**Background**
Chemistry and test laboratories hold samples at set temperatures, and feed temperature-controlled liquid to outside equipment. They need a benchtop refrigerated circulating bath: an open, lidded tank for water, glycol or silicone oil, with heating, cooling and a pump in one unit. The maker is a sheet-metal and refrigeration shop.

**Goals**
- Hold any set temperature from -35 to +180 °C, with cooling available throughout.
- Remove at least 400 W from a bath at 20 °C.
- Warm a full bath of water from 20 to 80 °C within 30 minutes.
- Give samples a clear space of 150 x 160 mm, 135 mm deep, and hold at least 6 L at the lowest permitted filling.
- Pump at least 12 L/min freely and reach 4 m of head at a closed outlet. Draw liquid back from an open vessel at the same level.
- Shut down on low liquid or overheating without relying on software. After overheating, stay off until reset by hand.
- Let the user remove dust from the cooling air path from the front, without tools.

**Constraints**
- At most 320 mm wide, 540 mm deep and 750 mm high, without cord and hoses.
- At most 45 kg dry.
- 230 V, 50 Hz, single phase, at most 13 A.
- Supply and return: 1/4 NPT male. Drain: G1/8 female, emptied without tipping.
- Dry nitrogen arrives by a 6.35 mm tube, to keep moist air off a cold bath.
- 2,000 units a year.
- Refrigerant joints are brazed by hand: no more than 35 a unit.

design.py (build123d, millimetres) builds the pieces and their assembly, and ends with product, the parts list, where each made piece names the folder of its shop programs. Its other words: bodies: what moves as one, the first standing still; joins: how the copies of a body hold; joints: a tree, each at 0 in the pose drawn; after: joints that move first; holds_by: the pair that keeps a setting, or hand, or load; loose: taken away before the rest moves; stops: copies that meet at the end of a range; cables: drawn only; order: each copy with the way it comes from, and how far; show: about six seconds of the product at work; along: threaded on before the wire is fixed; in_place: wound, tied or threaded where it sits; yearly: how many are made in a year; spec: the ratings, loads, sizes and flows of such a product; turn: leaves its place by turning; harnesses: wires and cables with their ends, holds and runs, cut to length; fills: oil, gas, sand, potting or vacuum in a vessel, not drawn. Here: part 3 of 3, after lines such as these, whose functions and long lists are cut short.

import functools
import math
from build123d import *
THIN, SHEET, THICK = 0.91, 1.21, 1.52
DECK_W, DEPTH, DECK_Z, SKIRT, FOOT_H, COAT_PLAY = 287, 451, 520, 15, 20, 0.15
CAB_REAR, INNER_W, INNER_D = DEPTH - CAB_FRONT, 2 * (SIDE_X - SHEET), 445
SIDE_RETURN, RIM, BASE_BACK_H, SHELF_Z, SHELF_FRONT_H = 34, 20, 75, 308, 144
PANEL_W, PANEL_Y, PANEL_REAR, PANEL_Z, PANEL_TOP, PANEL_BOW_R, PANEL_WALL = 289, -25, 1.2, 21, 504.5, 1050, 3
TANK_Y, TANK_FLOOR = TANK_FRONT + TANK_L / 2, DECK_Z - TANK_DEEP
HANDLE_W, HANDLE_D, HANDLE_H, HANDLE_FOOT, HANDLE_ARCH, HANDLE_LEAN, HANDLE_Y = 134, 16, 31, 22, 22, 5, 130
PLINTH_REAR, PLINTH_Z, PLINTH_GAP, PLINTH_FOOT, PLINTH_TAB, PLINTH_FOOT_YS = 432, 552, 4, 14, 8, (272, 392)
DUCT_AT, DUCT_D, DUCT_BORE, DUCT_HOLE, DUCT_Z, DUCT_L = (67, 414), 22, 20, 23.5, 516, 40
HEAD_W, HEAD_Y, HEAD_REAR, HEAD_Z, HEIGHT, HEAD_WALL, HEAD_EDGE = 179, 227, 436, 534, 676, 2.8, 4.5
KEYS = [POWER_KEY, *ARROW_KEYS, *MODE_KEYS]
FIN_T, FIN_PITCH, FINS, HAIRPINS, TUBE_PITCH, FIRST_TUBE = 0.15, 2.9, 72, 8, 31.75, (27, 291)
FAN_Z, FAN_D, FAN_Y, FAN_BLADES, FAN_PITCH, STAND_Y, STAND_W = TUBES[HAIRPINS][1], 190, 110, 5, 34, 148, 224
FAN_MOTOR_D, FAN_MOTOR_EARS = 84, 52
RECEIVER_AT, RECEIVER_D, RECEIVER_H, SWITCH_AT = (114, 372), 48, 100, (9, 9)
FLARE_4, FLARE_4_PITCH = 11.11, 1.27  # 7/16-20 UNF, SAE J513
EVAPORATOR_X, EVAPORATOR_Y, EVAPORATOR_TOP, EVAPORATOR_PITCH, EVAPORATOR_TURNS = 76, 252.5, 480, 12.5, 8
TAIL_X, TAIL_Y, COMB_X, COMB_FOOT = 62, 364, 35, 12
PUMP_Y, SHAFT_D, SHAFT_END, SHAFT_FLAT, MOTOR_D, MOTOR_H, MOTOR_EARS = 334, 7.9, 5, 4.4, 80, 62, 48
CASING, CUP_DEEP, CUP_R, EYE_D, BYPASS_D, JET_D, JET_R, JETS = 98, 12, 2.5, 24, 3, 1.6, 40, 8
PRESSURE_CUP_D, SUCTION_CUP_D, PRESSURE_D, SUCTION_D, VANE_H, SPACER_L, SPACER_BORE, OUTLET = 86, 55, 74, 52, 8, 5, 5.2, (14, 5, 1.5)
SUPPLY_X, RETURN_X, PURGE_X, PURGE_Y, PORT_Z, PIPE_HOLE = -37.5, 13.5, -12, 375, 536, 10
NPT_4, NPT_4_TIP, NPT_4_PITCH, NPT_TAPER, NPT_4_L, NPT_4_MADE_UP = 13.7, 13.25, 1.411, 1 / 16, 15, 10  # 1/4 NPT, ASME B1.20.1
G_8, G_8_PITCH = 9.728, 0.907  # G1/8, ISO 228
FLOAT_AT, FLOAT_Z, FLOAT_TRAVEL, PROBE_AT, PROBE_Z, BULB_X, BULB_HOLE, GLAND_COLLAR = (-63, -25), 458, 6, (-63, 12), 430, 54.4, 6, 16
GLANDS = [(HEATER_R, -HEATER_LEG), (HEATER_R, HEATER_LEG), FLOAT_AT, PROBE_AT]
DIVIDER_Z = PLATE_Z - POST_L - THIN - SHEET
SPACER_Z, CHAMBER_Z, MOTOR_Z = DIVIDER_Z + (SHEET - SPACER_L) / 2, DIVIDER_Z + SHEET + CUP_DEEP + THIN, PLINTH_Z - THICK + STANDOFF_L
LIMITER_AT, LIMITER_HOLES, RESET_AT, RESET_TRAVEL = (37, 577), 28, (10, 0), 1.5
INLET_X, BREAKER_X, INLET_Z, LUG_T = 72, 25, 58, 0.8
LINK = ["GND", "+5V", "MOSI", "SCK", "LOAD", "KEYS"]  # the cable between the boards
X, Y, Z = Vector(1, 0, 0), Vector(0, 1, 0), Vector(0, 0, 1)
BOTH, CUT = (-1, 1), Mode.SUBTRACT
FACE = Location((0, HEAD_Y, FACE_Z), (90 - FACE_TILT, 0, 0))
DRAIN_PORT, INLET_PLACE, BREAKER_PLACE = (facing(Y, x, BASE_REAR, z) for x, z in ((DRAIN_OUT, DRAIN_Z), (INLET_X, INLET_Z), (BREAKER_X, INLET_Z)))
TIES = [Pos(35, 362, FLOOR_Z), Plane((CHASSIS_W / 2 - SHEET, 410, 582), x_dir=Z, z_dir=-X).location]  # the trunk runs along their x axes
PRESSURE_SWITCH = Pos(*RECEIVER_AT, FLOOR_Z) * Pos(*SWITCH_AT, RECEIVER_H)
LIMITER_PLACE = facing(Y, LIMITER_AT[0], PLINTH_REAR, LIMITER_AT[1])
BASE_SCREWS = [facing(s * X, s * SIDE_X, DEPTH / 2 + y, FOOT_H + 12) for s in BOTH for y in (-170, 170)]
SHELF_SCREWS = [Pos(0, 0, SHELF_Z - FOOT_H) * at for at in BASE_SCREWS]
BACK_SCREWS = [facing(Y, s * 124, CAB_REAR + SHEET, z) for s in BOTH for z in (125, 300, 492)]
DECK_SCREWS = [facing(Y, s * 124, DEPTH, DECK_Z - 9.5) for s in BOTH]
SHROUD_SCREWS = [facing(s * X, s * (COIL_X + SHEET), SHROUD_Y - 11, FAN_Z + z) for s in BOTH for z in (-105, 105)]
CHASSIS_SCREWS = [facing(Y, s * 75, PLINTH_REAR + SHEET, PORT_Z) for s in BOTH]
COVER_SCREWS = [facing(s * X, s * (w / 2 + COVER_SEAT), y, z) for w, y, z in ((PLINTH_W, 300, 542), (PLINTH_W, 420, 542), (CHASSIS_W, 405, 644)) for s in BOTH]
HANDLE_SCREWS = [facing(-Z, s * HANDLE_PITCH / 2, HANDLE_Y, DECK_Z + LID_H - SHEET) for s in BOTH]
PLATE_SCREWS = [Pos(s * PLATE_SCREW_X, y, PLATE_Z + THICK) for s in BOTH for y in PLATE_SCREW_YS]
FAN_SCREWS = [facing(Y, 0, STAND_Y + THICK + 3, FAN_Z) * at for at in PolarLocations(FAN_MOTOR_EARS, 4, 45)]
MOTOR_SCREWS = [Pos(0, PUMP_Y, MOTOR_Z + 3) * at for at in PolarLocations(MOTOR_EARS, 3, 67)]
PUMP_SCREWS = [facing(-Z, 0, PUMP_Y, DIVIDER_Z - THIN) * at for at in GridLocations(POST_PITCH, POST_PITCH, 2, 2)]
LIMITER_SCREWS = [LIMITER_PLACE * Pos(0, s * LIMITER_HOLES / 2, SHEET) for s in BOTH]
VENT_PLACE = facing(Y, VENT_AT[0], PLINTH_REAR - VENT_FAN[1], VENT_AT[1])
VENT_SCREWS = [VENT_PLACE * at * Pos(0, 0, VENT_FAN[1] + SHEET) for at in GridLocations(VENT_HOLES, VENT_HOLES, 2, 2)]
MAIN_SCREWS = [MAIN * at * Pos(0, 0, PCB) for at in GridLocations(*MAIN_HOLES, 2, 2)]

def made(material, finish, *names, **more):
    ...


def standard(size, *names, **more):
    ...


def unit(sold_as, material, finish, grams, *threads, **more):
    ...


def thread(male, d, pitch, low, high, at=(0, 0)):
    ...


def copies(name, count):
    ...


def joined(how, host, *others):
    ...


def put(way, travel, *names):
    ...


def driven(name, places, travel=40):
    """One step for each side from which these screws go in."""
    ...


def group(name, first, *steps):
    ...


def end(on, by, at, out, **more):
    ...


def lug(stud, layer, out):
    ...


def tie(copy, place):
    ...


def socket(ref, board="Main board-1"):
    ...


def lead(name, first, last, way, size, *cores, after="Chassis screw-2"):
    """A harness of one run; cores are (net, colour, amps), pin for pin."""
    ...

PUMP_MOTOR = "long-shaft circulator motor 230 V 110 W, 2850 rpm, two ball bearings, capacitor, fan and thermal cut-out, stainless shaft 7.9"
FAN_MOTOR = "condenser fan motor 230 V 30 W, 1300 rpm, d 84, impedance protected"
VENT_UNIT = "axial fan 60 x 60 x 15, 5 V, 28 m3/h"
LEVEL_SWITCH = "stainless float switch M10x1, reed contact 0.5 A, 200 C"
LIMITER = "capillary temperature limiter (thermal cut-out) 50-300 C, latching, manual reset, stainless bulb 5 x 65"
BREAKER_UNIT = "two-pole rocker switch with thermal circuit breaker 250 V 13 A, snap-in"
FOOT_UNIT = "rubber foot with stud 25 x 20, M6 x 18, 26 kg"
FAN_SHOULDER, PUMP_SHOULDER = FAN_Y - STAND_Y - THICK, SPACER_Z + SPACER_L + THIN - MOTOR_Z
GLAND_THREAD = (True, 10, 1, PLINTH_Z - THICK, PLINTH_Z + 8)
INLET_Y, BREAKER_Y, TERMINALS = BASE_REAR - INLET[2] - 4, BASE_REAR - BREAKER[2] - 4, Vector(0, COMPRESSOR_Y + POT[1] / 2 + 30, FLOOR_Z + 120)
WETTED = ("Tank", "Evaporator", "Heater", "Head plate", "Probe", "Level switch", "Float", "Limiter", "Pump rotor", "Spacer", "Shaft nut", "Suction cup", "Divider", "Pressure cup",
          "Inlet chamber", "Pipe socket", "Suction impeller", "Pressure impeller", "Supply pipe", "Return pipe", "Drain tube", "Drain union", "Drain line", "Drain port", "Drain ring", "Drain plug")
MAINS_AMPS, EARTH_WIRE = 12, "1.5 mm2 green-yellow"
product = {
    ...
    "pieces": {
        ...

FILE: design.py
        **made("aluminium 5052-H32", "aluminium", "Fan blade"),
        **made("aluminium 6063-T6", "aluminium", "Heat sink"),
        **made("foam", "#c9c4b0 foam", "Insulation"),
        **made("ceramic fibre board", "#e8e2c8 foam", "Floor liner", "Side liner", "End liner"),
        **made("foam", "black foam", "Coil seal", "Gasket"),  # the gasket is silicone sponge for 200 C
        **made("silicone", "grey rubber", "Slinger"),
        **made("PBT-GF30", "#eeeef0 plastic", "Handle"),
        **made("PC-ABS V0", "#efefe9 plastic", "Head cover"),
        **made("PET", "#cfd2dc plastic", "Overlay"),
        **made("acrylic", "#26282c plastic", "Window"),  # smoked, so that the digits shine through
        **made("FR4", "green", "Main board", "Display board"),
        "Compressor": unit("hermetic compressor R404A 230 V 420 W, 10 cm3, with start relay, capacitor and overload", "steel", "black paint", 10500),
        "Compressor mount": unit("compressor grommet 22 x 22 with steel sleeve", "rubber", "black rubber", 12),
        "Mount bolt, thread lock": unit("flange bolt DIN6921 M6x30", "zinc steel", "zinc steel", 10, thread(True, 6, 1, -30, 0)),
        "Receiver": unit("liquid receiver with drier, 48 x 100, 0.12 L, 45 bar, 1/4 in ends, switch port, M6 foot", "steel", "black paint", 320,
                         thread(False, 6, 1, 0, 11), thread(False, FLARE_4, FLARE_4_PITCH, RECEIVER_H - 10, RECEIVER_H, SWITCH_AT)),
        "Pressure switch": unit("high-pressure switch, opens at 28 bar, 250 V 6 A motor load, 7/16 UNF", "brass", "brass", 35, thread(True, FLARE_4, FLARE_4_PITCH, -9, 0)),
        "Access valve": unit("charging valve 1/4 SAE with core and cap, on a copper tube", "brass", "brass", 25),
        "Expansion valve": unit("thermostatic expansion valve R404A 0.6 kW, -60 to -15 C with pressure limit, angle, 1/4 x 3/8 in sockets", "stainless steel", "stainless", 150),
        # It cools the gas from a hot bath, so that the compressor can run up to 200 C
        "Injection valve": unit("thermostatic liquid injection valve R404A 0.3 kW, 20 K superheat with pressure limit, angle, 1/4 x 3/8 in sockets", "stainless steel", "stainless", 150),
        "Liquid tee": unit("copper brazing tee 1/4 in", "copper", "copper", 8),
        "Suction tee": unit("copper brazing tee 3/8 in", "copper", "copper", 13),
        "Bulb strap": unit("copper bulb strap 30 x 0.4", "copper", "copper", 5, flexible=True),
        "Line lagging": unit("closed-cell nitrile foam hose 10 x 9, slit, self-sealing, 0.3 m", "foam", "black foam", 12),
        "Valve wrap": unit("closed-cell nitrile foam tape 50 x 3, self-adhesive, 0.6 m", "foam", "black foam", 6),
        "Tee wrap": unit("closed-cell silicone foam tape 50 x 3, self-adhesive, 200 C, 0.7 m", "foam", "black foam", 25),
        "Drain union": unit("compression union for 3/8 in tube, stainless 316, twin ferrules", "stainless steel", "stainless", 45),
        "Fan motor": unit(FAN_MOTOR, "steel", "zinc steel", 900),
        "Fan rotor": unit(FAN_MOTOR, "steel", "steel", 30, thread(True, SHAFT_END, 0.8, FAN_SHOULDER - 9, FAN_SHOULDER)),
        "Pump motor": unit(PUMP_MOTOR, "steel", "black paint", 1500),
        "Pump rotor": unit(PUMP_MOTOR, "stainless steel", "stainless", 115, thread(True, SHAFT_END, 0.8, PUMP_SHOULDER - 14, PUMP_SHOULDER)),
        "Vent fan": unit(VENT_UNIT, "PBT-GF30", "black plastic", 10),
        "Vent rotor": unit(VENT_UNIT, "PBT-GF30", "black plastic", 7),
        "Heater": unit("coiled tubular immersion heater 230 V 2000 W, sheath 6.7, M10x1 glands, bulb pocket", "stainless steel", "stainless", 480, *[thread(*GLAND_THREAD, at) for at in GLANDS[:2]]),
        "Probe": unit("temperature probe Pt100, four wires, 4 x 120, M10x1", "stainless steel", "stainless", 22, thread(*GLAND_THREAD)),
        "Level switch": unit(LEVEL_SWITCH, "stainless steel", "stainless", 28, thread(*GLAND_THREAD)),
        "Float": unit(LEVEL_SWITCH, "stainless steel", "stainless", 6),
        "Limiter": unit(LIMITER, "stainless steel", "stainless", 80, *[{"male": False, "d": 4, "pitch": 0.7, "from": at.position - Y * SHEET, "to": at.position - Y * (SHEET + 10)} for at in LIMITER_SCREWS]),
        "Limiter spindle": unit(LIMITER, "zinc steel", "zinc steel", 4),
        "Reset button": unit(LIMITER, "PA6", "red plastic", 0.2),
        "Triac": unit("triac BTA16-600B, insulated TO-220", "epoxy with copper", "black plastic", 2),
        "Key switch": unit("tact switch 6 x 6 x 13, 1.6 N, 0.25 travel", "PA6", "black plastic", 0.4),
        "Mains inlet": unit("IEC appliance inlet C20, 16 A, snap-in, 1.5 mm panel", "PA6", "black plastic", 18),
        "Breaker": unit(BREAKER_UNIT, "PA6", "black plastic", 30),
        "Rocker": unit(BREAKER_UNIT, "PA6", "white plastic", 3),
        "Foot": unit(FOOT_UNIT, "rubber", "black rubber", 9),
        "Foot stud": unit(FOOT_UNIT, "zinc steel", "zinc steel", 10, thread(True, 6, 1, 0, 18)),
        "Ball stud": unit("ball stud 5.6 with thread-forming shank 4 x 9", "zinc steel", "zinc steel", 3, thread(True, 4, -1.8, -9, 0)),
        "Stud clip": unit("spring clip for ball stud 5.6, 9.5 hole", "PA6", "black plastic", 1, flexible=True),
        "Grommet": unit("silicone grommet 14 x 10, lips 18, 1.5 mm panel, 200 C", "silicone", "black rubber", 1, flexible=True),
        "Duct bush": unit("push-in silicone end bush for tube 22 x 1, 200 C", "silicone", "black rubber", 0.9),
        "Vapour grommet": unit("slit silicone membrane grommet 6 x 4, lips 9, 1.5 mm panel, 200 C", "silicone", "black rubber", 0.2, flexible=True),
        "Port cap": unit("hexagon pipe cap 1/4 NPT", "stainless steel", "stainless", 32, thread(False, NPT_4, NPT_4_PITCH, 0, NPT_4_L)),
        "Drain plug": unit("screw plug DIN908 G1/8, stainless, hexagon socket 5", "stainless steel", "stainless", 7, thread(True, G_8, G_8_PITCH, -8, 0)),
        "Drain ring": unit("flat sealing ring DIN 7603 10 x 14 x 1, copper", "copper", "copper", 0.6),
        "Hot label": unit("hot-surface warning label, triangle 12.5 wide, black on yellow, aluminium foil with silicone adhesive, 200 C", "aluminium", "#f5c518 paint", 0.05),
        **standard("TAPPING 3.5x9.5", "Side screw", "Back screw", "Shroud screw", "Floor screw", "Handle screw", material="stainless steel", finish="stainless"),
        **standard("ISO7045 M4x10", "Stand screw, thread lock", "Plate screw", "Casing screw", "Motor screw, thread lock", "Limiter screw", material="stainless steel", finish="stainless"),
        "Shaft nut": unit("all-metal lock nut DIN980 M5", "stainless steel", "stainless", 1.3, thread(False, SHAFT_END, 0.8, 0, 5)),
        **standard("ISO7040 M5", "Fan nut"),
        **standard("ISO7045 M6x10", "Receiver screw, thread lock"),
        **standard("ISO7045 M4x20", "Vent screw, thread lock"),
        **standard("ISO7045 M4x8", "Chassis screw"),
        **standard("ISO7045 M3x16", "Sink screw"),
        **standard("ISO7045 M3x8", "Cover screw"),
        **standard("ISO4035 M4", "Vent nut"),
        **standard("TAPPING 2.9x9.5", "Display screw"),
        **standard("ISO7045 M3x6", "Board screw", "Triac screw"),
        "Sink spacer": unit("aluminium round spacer M3 x 10, plain, outside 6", "aluminium", "aluminium", 0.5),
        **standard("CLINCH M4", "Side nut", "Stand nut"),
        **standard("CLINCH M6", "Foot nut", "Mount nut"),
        **standard("STANDOFF M3x8", "Board standoff"),
        **standard("STANDOFF M4x8", "Plinth standoff", material="stainless steel 420", finish="stainless"),
        **standard("CLINCH M3", "Cover nut", material="stainless steel 420", finish="stainless"),
        **standard("CLINCH M4", "Chassis nut", material="stainless steel 420", finish="stainless"),
        **standard("STUD M4x12", "Earth stud", material="stainless steel 420", finish="stainless"),  # hard enough to clinch in 304
        **standard("ISO7089 M5", "Stop washer", material="stainless steel", finish="stainless"),
        "Earth nut": unit("serrated flange nut M4, class 8, zinc plated", "zinc steel", "zinc steel", 1.5, thread(False, 4, 0.7, 0, 4.6)),
        **standard("GLAND M16", "Cable gland"),
        **standard("ISO4035 M10x1", "Gland nut"),
        **standard("ISO4035 M16x1.5", "Drain nut", "Cable gland nut"),
    },
    "bodies": {
        "frame": ["Base-1"],
        "lid": ["Lid-1", "Lid skirt-1", "Lid lip-1", "Handle-1", *copies("Handle screw", 2), "Hot label-1"],
        "pump": ["Pump rotor-1", "Slinger-1", "Suction impeller-1", "Spacer-1", "Pressure impeller-1", "Shaft nut-1"],
        "fan": ["Fan rotor-1", "Fan blade-1", "Fan nut-1"],
        "vent": ["Vent rotor-1"],
        "float": ["Float-1"],
        "rocker": ["Rocker-1"],
        "spindle": ["Limiter spindle-1"],
        "button": ["Reset button-1"],
    },
    "joins": [
        *joined("press", "Base-1", *copies("Foot nut", 4), *copies("Mount nut", 4), *copies("Earth stud", 2)),
        *joined("press", "Side-2", "Side nut-1", "Side nut-2"),
        *joined("press", "Side-1", "Side nut-3", "Side nut-4"),
        *joined("press", "Fan stand-1", *copies("Stand nut", 4)),
        *joined("press", "Plinth-1", *copies("Plinth standoff", 3), *copies("Cover nut", 4), *copies("Chassis nut", 2), "Earth stud-3"),
        *joined("press", "Chassis-1", *copies("Board standoff", 4), "Cover nut-5", "Cover nut-6"),
        *joined("press", "Pump rotor-1", "Slinger-1"),
        *joined("press", "Cable duct-1", *copies("Duct bush", 2)),
        *joined("snap", "Side-2", "Stud clip-1", "Stud clip-2"),
        *joined("snap", "Side-1", "Stud clip-3", "Stud clip-4"),
        *[[stud, clip, "snap"] for stud, clip in zip(copies("Ball stud", 4), copies("Stud clip", 4))],
        *joined("snap", "Base-1", "Mains inlet-1", "Breaker-1"),
        *joined("tie", "Bulb strap-1", "Suction line-1", "Expansion valve-1"),
        *joined("tie", "Bulb strap-2", "Suction line-1", "Injection valve-1"),
        *joined("crimp", "Drain union-1", "Drain tube-1", "Drain line-1"),  # its nuts swage the ferrules
        *[join for host in ("Fin pack-1", "End plate-1", "End plate-2") for join in joined("crimp", host, *copies("Hairpin", HAIRPINS))],  # the tubes are expanded from inside
        # Refrigerant joints are hard-soldered by torch, with silver alloy
        *[[f"Return bend-{k}", f"Hairpin-{k + n}", "solder"] for k in range(1, HAIRPINS) for n in (0, 1)],
        *joined("solder", "Discharge line-1", "Compressor-1", "Hairpin-1"),
        *joined("solder", "Liquid line-1", f"Hairpin-{HAIRPINS}", "Receiver-1"),
        *joined("solder", "Liquid tee-1", "Receiver-1", "Feed line-1", "Injection line-1"),
        *joined("solder", "Expansion valve-1", "Feed line-1", "Evaporator-1"),
        *joined("solder", "Injection valve-1", "Injection line-1", "Nipple-1"),
        *joined("solder", "Suction tee-1", "Evaporator-1", "Nipple-1", "Suction line-1"),
        *joined("solder", "Compressor-1", "Suction line-1", "Access valve-1"),
        # TIG welds, all made on the bench but the drain port's; the tank's seam is ground flush
        *joined("weld", "Deck-1", "Tank-1", "Cable duct-1"),
        *joined("weld", "Tank-1", "Drain tube-1", "Evaporator-1", *copies("Coil comb", 2)),
        ["Drain line-1", "Drain port-1", "weld"],
        *joined("weld", "Suction cup-1", "Inlet chamber-1", "Pipe socket-1"),
        *joined("weld", "Lid-1", "Lid skirt-1", "Lid lip-1"),
        *joined("weld", "Port bracket-1", "Port-1", "Port-2", "Purge tube-1"),
        ["Supply pipe-1", "Port-1", "weld"], ["Return pipe-1", "Port-2", "weld"],
        *joined("weld", "Head plate-1", "Plinth-1", "Port bracket-1", "Supply pipe-1", "Return pipe-1", "Purge tube-1", *copies("Post", 4)),
        *joined("glue", "Head cover-1", "Overlay-1", "Window-1"),
        ["Hot label-1", "Lid-1", "glue"], ["Hot label-6", "Chassis-1", "glue"],
        *joined("glue", "Deck-1", "Hot label-2", "Hot label-3"),
        *joined("glue", "Head plate-1", "Hot label-4", "Hot label-5"),
        ["Window-1", "Overlay-1", "glue"], ["Line lagging-1", "Suction line-1", "glue"],
        *joined("glue", "Evaporator-1", "Valve wrap-1", "Tee wrap-1"),
        *joined("glue", "Floor liner-1", *copies("Side liner", 2), *copies("End liner", 2)),
        ["Triac-1", "Main board-1", "solder"],
        *joined("solder", "Display board-1", *copies("Key switch", len(KEYS))),
    ],
    "joints": [
        {"name": "lid", "type": "slide", "on": "frame", "moves": "lid", "at": [0, HANDLE_Y, DECK_Z], "axis": Z, "range": [0, 100], "loose": True},
        {"name": "pump", "type": "hinge", "on": "frame", "moves": "pump", "at": [0, PUMP_Y, MOTOR_Z], "axis": -Z},
        {"name": "fan", "type": "hinge", "on": "frame", "moves": "fan", "at": [0, STAND_Y, FAN_Z], "axis": -Y},
        {"name": "vent", "type": "hinge", "on": "frame", "moves": "vent", "at": VENT_PLACE.position, "axis": Y},
        {"name": "float", "type": "slide", "on": "frame", "moves": "float", "at": [FLOAT_AT[0], PUMP_Y + FLOAT_AT[1], FLOAT_Z], "axis": Z, "range": [0, FLOAT_TRAVEL], "holds_by": "load"},
        {"name": "breaker", "type": "hinge", "on": "frame", "moves": "rocker", "at": BREAKER_PLACE.position, "axis": X, "range": [-20, 0], "holds_by": ["Rocker-1", "Breaker-1"]},
        {"name": "limit", "type": "hinge", "on": "frame", "moves": "spindle", "at": LIMITER_PLACE.position, "axis": Y, "range": [0, 270], "holds_by": ["Limiter spindle-1", "Limiter-1"]},
        {"name": "reset", "type": "slide", "on": "frame", "moves": "button", "at": (LIMITER_PLACE * Pos(*RESET_AT)).position, "axis": -Y, "range": [0, RESET_TRAVEL]},
    ],
    "stops": [{"joint": "float", "at": at, "between": ["Float-1", "Level switch-1"]} for at in (0, FLOAT_TRAVEL)],
    "order": [
        {"put": ["Base-1"]},
        put(Z, 100, *copies("Foot nut", 4)),
        put(-Z, 30, *copies("Mount nut", 4), *copies("Earth stud", 2)),
        put(-Z, 50, *copies("Foot", 4), *copies("Foot stud", 4)),
        group("condenser", ["Fin pack-1"], put(X, 30, "End plate-1"), put(-X, 30, "End plate-2"), put(-X, 250, *copies("Hairpin", HAIRPINS)),
              put(X, 30, *copies("Return bend", HAIRPINS - 1)), put(Y, 40, "Shroud-1"), *driven("Shroud screw", SHROUD_SCREWS)),
        put(Z, 100, "@condenser"),
        put(-Z, 15, *copies("Floor screw", 4)),
        group("fan", ["Fan stand-1"], put(-Y, 20, *copies("Stand nut", 4)), put(Y, 90, "Fan motor-1", "Fan rotor-1"), *driven("Stand screw, thread lock", FAN_SCREWS, 50),
              put(-Y, 30, "Fan blade-1"), put(-Y, 50, "Fan nut-1")),
        {"put": ["@fan"], "path": [Y * 40, Z * 320]},
        put(-Z, 15, "Floor screw-5", "Floor screw-6"),
        group("compressor", ["Compressor-1"], put(-Z, 30, *copies("Compressor mount", 4))),
        put(Z, 320, "@compressor"),
        put(Z, 320, *copies("Mount bolt, thread lock", 4)),
        put(X, 60, "Discharge line-1", "Liquid line-1"),
        put(Y, 40, "Drain port-1"),
        {"put": ["Drain nut-1"], "path": [Y * -28, Z * 300]},
        {"put": ["Drain line-1"], "path": [Y * -10, Z * 300]},
        put(Y, 30, "Access valve-1"),
        {"put": ["Receiver-1"], "path": [Y * 12, Z * 120]},
        put(-Z, 15, "Receiver screw, thread lock-1"),
        put(Z, 30, "Liquid tee-1"),
        put(Z, 30, "Feed line-1"),
        put(-X, 60, "Suction line-1"),
        put(Z, 30, "Suction tee-1"),
        group("injection", ["Injection valve-1"], put(X, 30, "Injection line-1"), put(-Y, 30, "Nipple-1")),
        put(Y, 110, "@injection"),
        {"put": ["Expansion valve-1"], "path": [X * -10, Z * 160]},
        put(Z, 30, "Pressure switch-1"),
        put(Z, 60, "Drain union-1"),
        put(Z, 300, "Coil seal-1"),
        group("right side", ["Side-1"], put(-Z, 30, "Side nut-3", "Side nut-4")),
        group("left side", ["Side-2"], put(-Z, 30, "Side nut-1", "Side nut-2")),
        put(-X, 60, "@left side"),
        group("shelf", ["Shelf-1"], put(-Z, 20, *copies("Grommet", 3), "Cable gland-1"), put(Z, 30, "Cable gland nut-1")),
        put(X, 300, "@shelf"),
        put(X, 60, "@right side"),
        *driven("Side screw", BASE_SCREWS + SHELF_SCREWS),
        put(Z, 220, "Insulation-1"),
        put(Z, 200, "Floor liner-1"),
        put(Z, 170, *copies("Side liner", 2)),
        put(Z, 170, *copies("End liner", 2)),
        group("tank", ["Deck-1"], put(Z, 180, "Tank-1"), put(Z, 30, "Cable duct-1"), put(-Z, 30, "Drain tube-1"), put(Z, 310, "Evaporator-1"),
              *[{**put(Z, 160, f"Coil comb-{k}"), "turn": {"at": [s * COMB_X, EVAPORATOR_Y, TANK_FLOOR], "axis": Z, "angle": 90}} for k, s in enumerate(BOTH, 1)],
              put(-Z, 20, "Duct bush-1"), put(Z, 20, "Duct bush-2")),
        put(Z, 310, "@tank"),
        {"put": copies("Bulb strap", 2), "in_place": "wound"},  # after the last braze
        {"put": ["Line lagging-1"], "in_place": "opened"},  # drawn without its slit
        {"put": ["Valve wrap-1", "Tee wrap-1"], "in_place": "wound"},
        put(Y, 50, "Mains inlet-1"),
        put(Y, 50, "Breaker-1", "Rocker-1"),
        put(Y, 30, "Drain ring-1"),
        put(Y, 30, "Drain plug-1"),
        group("motor", ["Pump motor-1", "Pump rotor-1"], put(-Z, 180, "Slinger-1")),
        group("ports", ["Port bracket-1"], put(Y, 30, *copies("Port", 2)), put(-Y, 40, "Supply pipe-1", "Return pipe-1", "Purge tube-1")),
        group("plinth", ["Plinth-1"], put(-Z, 40, *copies("Plinth standoff", 3), "Earth stud-3"), put(-Y, 10, *copies("Chassis nut", 2)),
              put(X, 10, "Cover nut-1", "Cover nut-3"), put(-X, 10, "Cover nut-2", "Cover nut-4")),
        group("suction casing", ["Suction cup-1"], put(Z, 20, "Inlet chamber-1", "Pipe socket-1")),
        group("main board", ["Main board-1"], put(-Y, 30, *copies("Sink spacer", 2)), put(-Y, 20, "Heat sink-1"), put(Y, 20, *copies("Sink screw", 2)), put(-Y, 60, "Triac-1"), put(-X, 100, "Triac screw-1")),
        group("chassis", ["Chassis-1"], put(Y, 20, *copies("Board standoff", 4)), put(X, 10, "Cover nut-5"), put(-X, 10, "Cover nut-6"),
              put(-Y, 40, "Vent fan-1", "Vent rotor-1"), *driven("Vent screw, thread lock", VENT_SCREWS), put(-Y, 30, *copies("Vent nut", 4)),
              put(-Y, 50, "@main board"), *driven("Board screw", MAIN_SCREWS),
              put(-Y, 60, "Limiter-1", "Limiter spindle-1", "Reset button-1"), *driven("Limiter screw", LIMITER_SCREWS)),
        group("head", ["Head plate-1"], put(-Z, 150, *copies("Post", 4)), put(Z, 150, "@ports"), put(Z, 50, "@plinth"),
              put(-Z, 200, "Heater-1"), put(-Z, 200, "Probe-1"), put(-Z, 200, "Level switch-1", "Float-1"), put(Z, 30, *copies("Gland nut", 4)),
              put(Z, 210, "@motor"), *driven("Motor screw, thread lock", MOTOR_SCREWS, 90),
              *[put(-Z, 50, name) for name in ("@suction casing", "Suction impeller-1", "Spacer-1", "Divider-1", "Pressure impeller-1", "Shaft nut-1", "Pressure cup-1")],
              *driven("Casing screw", PUMP_SCREWS), put(Z, 240, "@chassis"), *driven("Chassis screw", CHASSIS_SCREWS),  # the limiter's bulb goes into its pocket in plain sight
              {"put": copies("Vapour grommet", 2), "in_place": "opened"}),
        put(Z, 50, "Gasket-1", *copies("Stop washer", 4)),
        put(Z, 190, "@head"),
        *driven("Plate screw", PLATE_SCREWS, 130),
        {"put": copies("Earth nut", 2), "path": [Z * 80, Y * 100]},
        put(Z, 120, "Earth nut-3"),
        put(Y, 30, *copies("Port cap", 2)),
        group("display", ["Display board-1"], put(FACE.z_axis.direction, 10, *copies("Key switch", len(KEYS)))),
        group("cover", ["Head cover-1"], *[put(FACE.z_axis.direction, 20, name) for name in ("Window-1", "Overlay-1")],
              *[put(-FACE.z_axis.direction, 200, *names) for names in (["@display"], copies("Display screw", 6))]),
        put(Z, 160, "@cover"),
        *driven("Cover screw", COVER_SCREWS, 70),
        put(Y, 30, "Back-1"),
        *driven("Back screw", BACK_SCREWS + DECK_SCREWS),
        put(-Y, 20, *copies("Stud clip", 4)),
        group("front", ["Front panel-1"], put(Y, 20, *copies("Ball stud", 4))),
        put(-Y, 30, "@front"),
        put(Z, 20, *copies("Hot label", 5)[1:]),
        put(Y, 20, "Hot label-6"),
        group("lid", ["Lid-1"], put(-Z, 30, "Lid lip-1"), put(-Z, 30, "Lid skirt-1"), put(Z, 20, "Handle-1", "Hot label-1"), *driven("Handle screw", HANDLE_SCREWS)),
        put(Z, 180, "@lid"),
    ],

    # The cord is the user's; holds by tape are self-adhesive cable clips; the compressor's terminals lie under its box's cover
    "harnesses": [
        lead("Inlet", end("Mains inlet-1", "spade 6.3", [INLET_X, INLET_Y, INLET_Z - 4], -Y, row=X, pitch=18), end("Breaker-1", "spade 6.3", [BREAKER_X, BREAKER_Y, INLET_Z - 10], -Y, row=-X, pitch=11),
             [85, [50, 378, 50]], "1.5 mm2", ("L_IN", "brown", MAINS_AMPS), ("N_IN", "blue", MAINS_AMPS), after="Breaker-1"),
        lead("Earth", end("Mains inlet-1", "spade 6.3", [INLET_X, INLET_Y, INLET_Z + 5], -Y), lug(1, 0, -Y), [95, [76, 388, 64], [76, 365, 42]], "1.5 mm2", ("PE", "green-yellow", 0), after="Breaker-1"),
        # Its plug passes the head plate and the plinth, so that the head lifts off; its sleeve is of silicone, as it runs inside the insulation
        {"name": "Trunk", "after": "Plate screw-4",
         "ends": {"breaker": end("Breaker-1", "spade 6.3", [BREAKER_X, BREAKER_Y, INLET_Z + 10], -Y, row=-X, pitch=11),
                  "base": lug(2, 0, -Y), "bond": lug(2, 1, X), "head": lug(3, 0, Y), "board": socket("J1"),
                  "switch": end("Pressure switch-1", "spade 6.3", PRESSURE_SWITCH.position + Z * 36, Z, row=Y, pitch=12),
                  "compressor": end("Compressor-1", "screw", TERMINALS + X * 15, Y, row=X, pitch=5)},
         "holds": {"floor": tie("Base-1", TIES[0]), "fork": {"at": [DUCT_AT[0], 410, 185], "along": Z},
                   "gland": {"by": "Cable gland-1", "at": [*DUCT_AT, SHELF_Z - 15], "along": Z}, "top": tie("Chassis-1", TIES[1])},
         "runs": [["breaker", 105, [15, 378, 68], [2, 362, 42], "floor"], ["base", 80, [-8, 375, 27], "floor"], ["bond", 85, [12, 398, 27], [6, 372, 30], "floor"],
                  ["floor", 190, [60, 362, 50], [62, 385, 110], "fork"], ["compressor", 100, [40, 408, 140], "fork"], ["switch", 120, [108, 392, 198], [84, 404, 165], "fork"],
                  {"via": ["fork", 112, "gland", 298, [*DUCT_AT, DECK_Z], "top"], "cover": "sleeve"},
                  ["top", 106, [62, 392, 599], [30, 380, 594], "board"], ["top", 95, [77, 388, 596], [75, 380, 560], "head"]],
         "wires": [["L", "breaker.1", "board.2", "AWG14 brown silicone", MAINS_AMPS], ["N", "breaker.2", "board.4", "AWG14 blue silicone", MAINS_AMPS],
                   ["COOL", "board.1", "switch.1", "1.5 mm2 black silicone", 2.9], ["RUN", "switch.2", "compressor.1", "1.5 mm2 black", 2.9],
                   ["N", "board.3", "compressor.2", "1.5 mm2 blue silicone", 2.9],
                   ["PE", "base.1", "head.1", EARTH_WIRE + " silicone"], ["PE", "bond.1", "compressor.3", EARTH_WIRE]]},
        {"name": "Fan", "after": "Breaker-1",
         "ends": {"a": end("Fan motor-1", "lead", [-FAN_MOTOR_D / 2, STAND_Y + 24, FAN_Z], -X), "b": end("Compressor-1", "screw", TERMINALS + (-32, -12, -16), -X, row=Z, pitch=5)},
         "holds": {name: {"by": "tape", "on": "Side-2", "at": [4 - INNER_W / 2, y, 115], "along": Y} for name, y in (("front", 235), ("rear", 320))},
         "runs": [["a", 145, "front", 86, "rear", 130, "b"]],
         "cables": [{"kind": "3x1.5 cable", "d": 7.4, "from": "a", "to": "b", "cores": [["RUN", "1", "1", "brown", 0.2], ["N", "2", "2", "blue", 0.2], ["PE", "3", "3", "green-yellow", 0]]}]},
        {"name": "Heater", "after": "Chassis screw-2",
         "ends": {"board": socket("J2"), **{name: end("Heater-1", "spade 6.3", [x, PUMP_Y + y, PLINTH_Z + 12], Z) for name, (x, y) in zip("ab", GLANDS)}},
         "holds": {"fork": {"at": [34, 367, 622], "along": 3 * X - Y}},
         "runs": [["board", 54, [2, 380, 620], "fork"], ["fork", 105, [62, 335, 618], "a"], ["fork", 51, "b"]],
         "wires": [["HEAT", "board.1", "a.1", "AWG16 brown silicone", 8.7], ["N", "board.2", "b.1", "AWG16 blue silicone", 8.7]]},
        lead("Pump", socket("J3"), end("Pump motor-1", "lead", [-24, PUMP_Y + 32, MOTOR_Z + 26], (-0.6, 0.8, 0)), [65, [-15, 392, 584]], "AWG20", ("PUMP", "brown", 0.6), ("N", "blue", 0.6)),
        lead("Pump earth", end("Pump motor-1", "lead", [MOTOR_D / 2, PUMP_Y, MOTOR_Z + 26], X), lug(3, 1, -Y), [75, [70, 320, 575]], "0.75 mm2", ("PE", "green-yellow", 0), after="Plate screw-4"),
        lead("Probe", socket("J4"), end("Probe-1", "lead", [PROBE_AT[0], PUMP_Y + PROBE_AT[1], PLINTH_Z + 8], Z), [90], "AWG26 PTFE",
             ("SENSE+", "red", 0), ("SENSE-", "white", 0), ("FORCE+", "red", 0.001), ("FORCE-", "white", 0.001)),
        lead("Float", socket("J5"), end("Level switch-1", "lead", [FLOAT_AT[0], PUMP_Y + FLOAT_AT[1], PLINTH_Z + 8], Z), [130, [-75, 345, 588]], "AWG26 PTFE", ("+5V", "black", 0.3), ("LEVEL", "black", 0.3)),
        lead("Limiter", socket("J6"), end("Limiter-1", "spade 6.3", LIMITER_PLACE.position + (-10, -30, 0), -Y, row=Z, pitch=10), [110, [-35, 388, 564], [8, 380, 572]], "AWG22",
             ("SAFE", "orange", 0.3), ("LEVEL", "orange", 0.3)),
        lead("Vent", socket("J10"), end("Vent fan-1", "lead", VENT_PLACE.position + (-15, 0, 28), -Y), [105, [-5, 396, 661]], "AWG26", ("+5V", "red", 0.28), ("GND", "black", 0.28)),
        # Clipped into the cover, clear of the pump motor's open fan
        {**lead("Link", {**socket("J7"), "after": "@cover"}, socket("J1", "Display board-1"), [115, [-72, 375, 655], "clip", 70], "AWG26",
                *zip(LINK, ("black", "red", "yellow", "green", "blue", "white"), (0.2, 0.2, 0, 0, 0, 0)), after="Display screw-6"),
         "holds": {"clip": {"by": "tape", "on": "Head cover-1", "at": [-81.3, 320, 648], "along": Y}}},
    ],
    "spec": {
        "size": [PANEL_W, 488, HEIGHT],
        "grams": 38000, "volts": 230, "watts": 2600, "rpm": 2850, "bar": 0.48, "range_c": [-40, 200],
        "mates": [["Port-1", "1/4 NPT"], ["Port-2", "1/4 NPT"], ["Drain port-1", "G1/8"], ["Purge tube-1", "weld end 6.35", [PURGE_X, DEPTH, PORT_Z], Y]],
        "wetted": [*[f"{name}-1" for name in WETTED], *copies("Coil comb", 2), *copies("Post", 4), *copies("Casing screw", 4), *copies("Port", 2), *copies("Port cap", 2)],
        "hot": {"Heater-1": 270},
        "loads": [{"in": "Evaporator-1", "bar": 25}, {"in": "Hairpin-1", "bar": 32}, {"in": "Tank-1", "bar": 0.015}],  # the bath is open to the air
        "flows": [{"of": "water", "bar": 0.48, "in": [0, PUMP_Y + 8, DIVIDER_Z - CUP_DEEP], "out": [SUPPLY_X, DEPTH, PORT_Z], "bore": 7.5},
                  {"of": "water", "bar": 0, "in": [RETURN_X, DEPTH, PORT_Z], "out": [0, PUMP_Y + SUCTION_CUP_D / 2, DIVIDER_Z + SHEET + CUP_DEEP / 2], "bore": 7.5}],
    },
    "fills": [{"in": "Tank-1", "of": "water", "litres": 7}, {"in": "Receiver-1", "of": "refrigerant gas R404A", "litres": 0.1}],  # 200 g in all, charged through the access valve
    "show": [
        {"move": {"lid": 90}, "seconds": 1.2},
        {"move": {"float": FLOAT_TRAVEL, "breaker": -20}, "seconds": 0.6},
        {"light": True, "seconds": 0.6},
        {"move": {"pump": 2880, "fan": 1440, "vent": 5760}, "seconds": 2.6, "steady": True},
        {"move": {"lid": 0}, "seconds": 1.2},
    ],
}
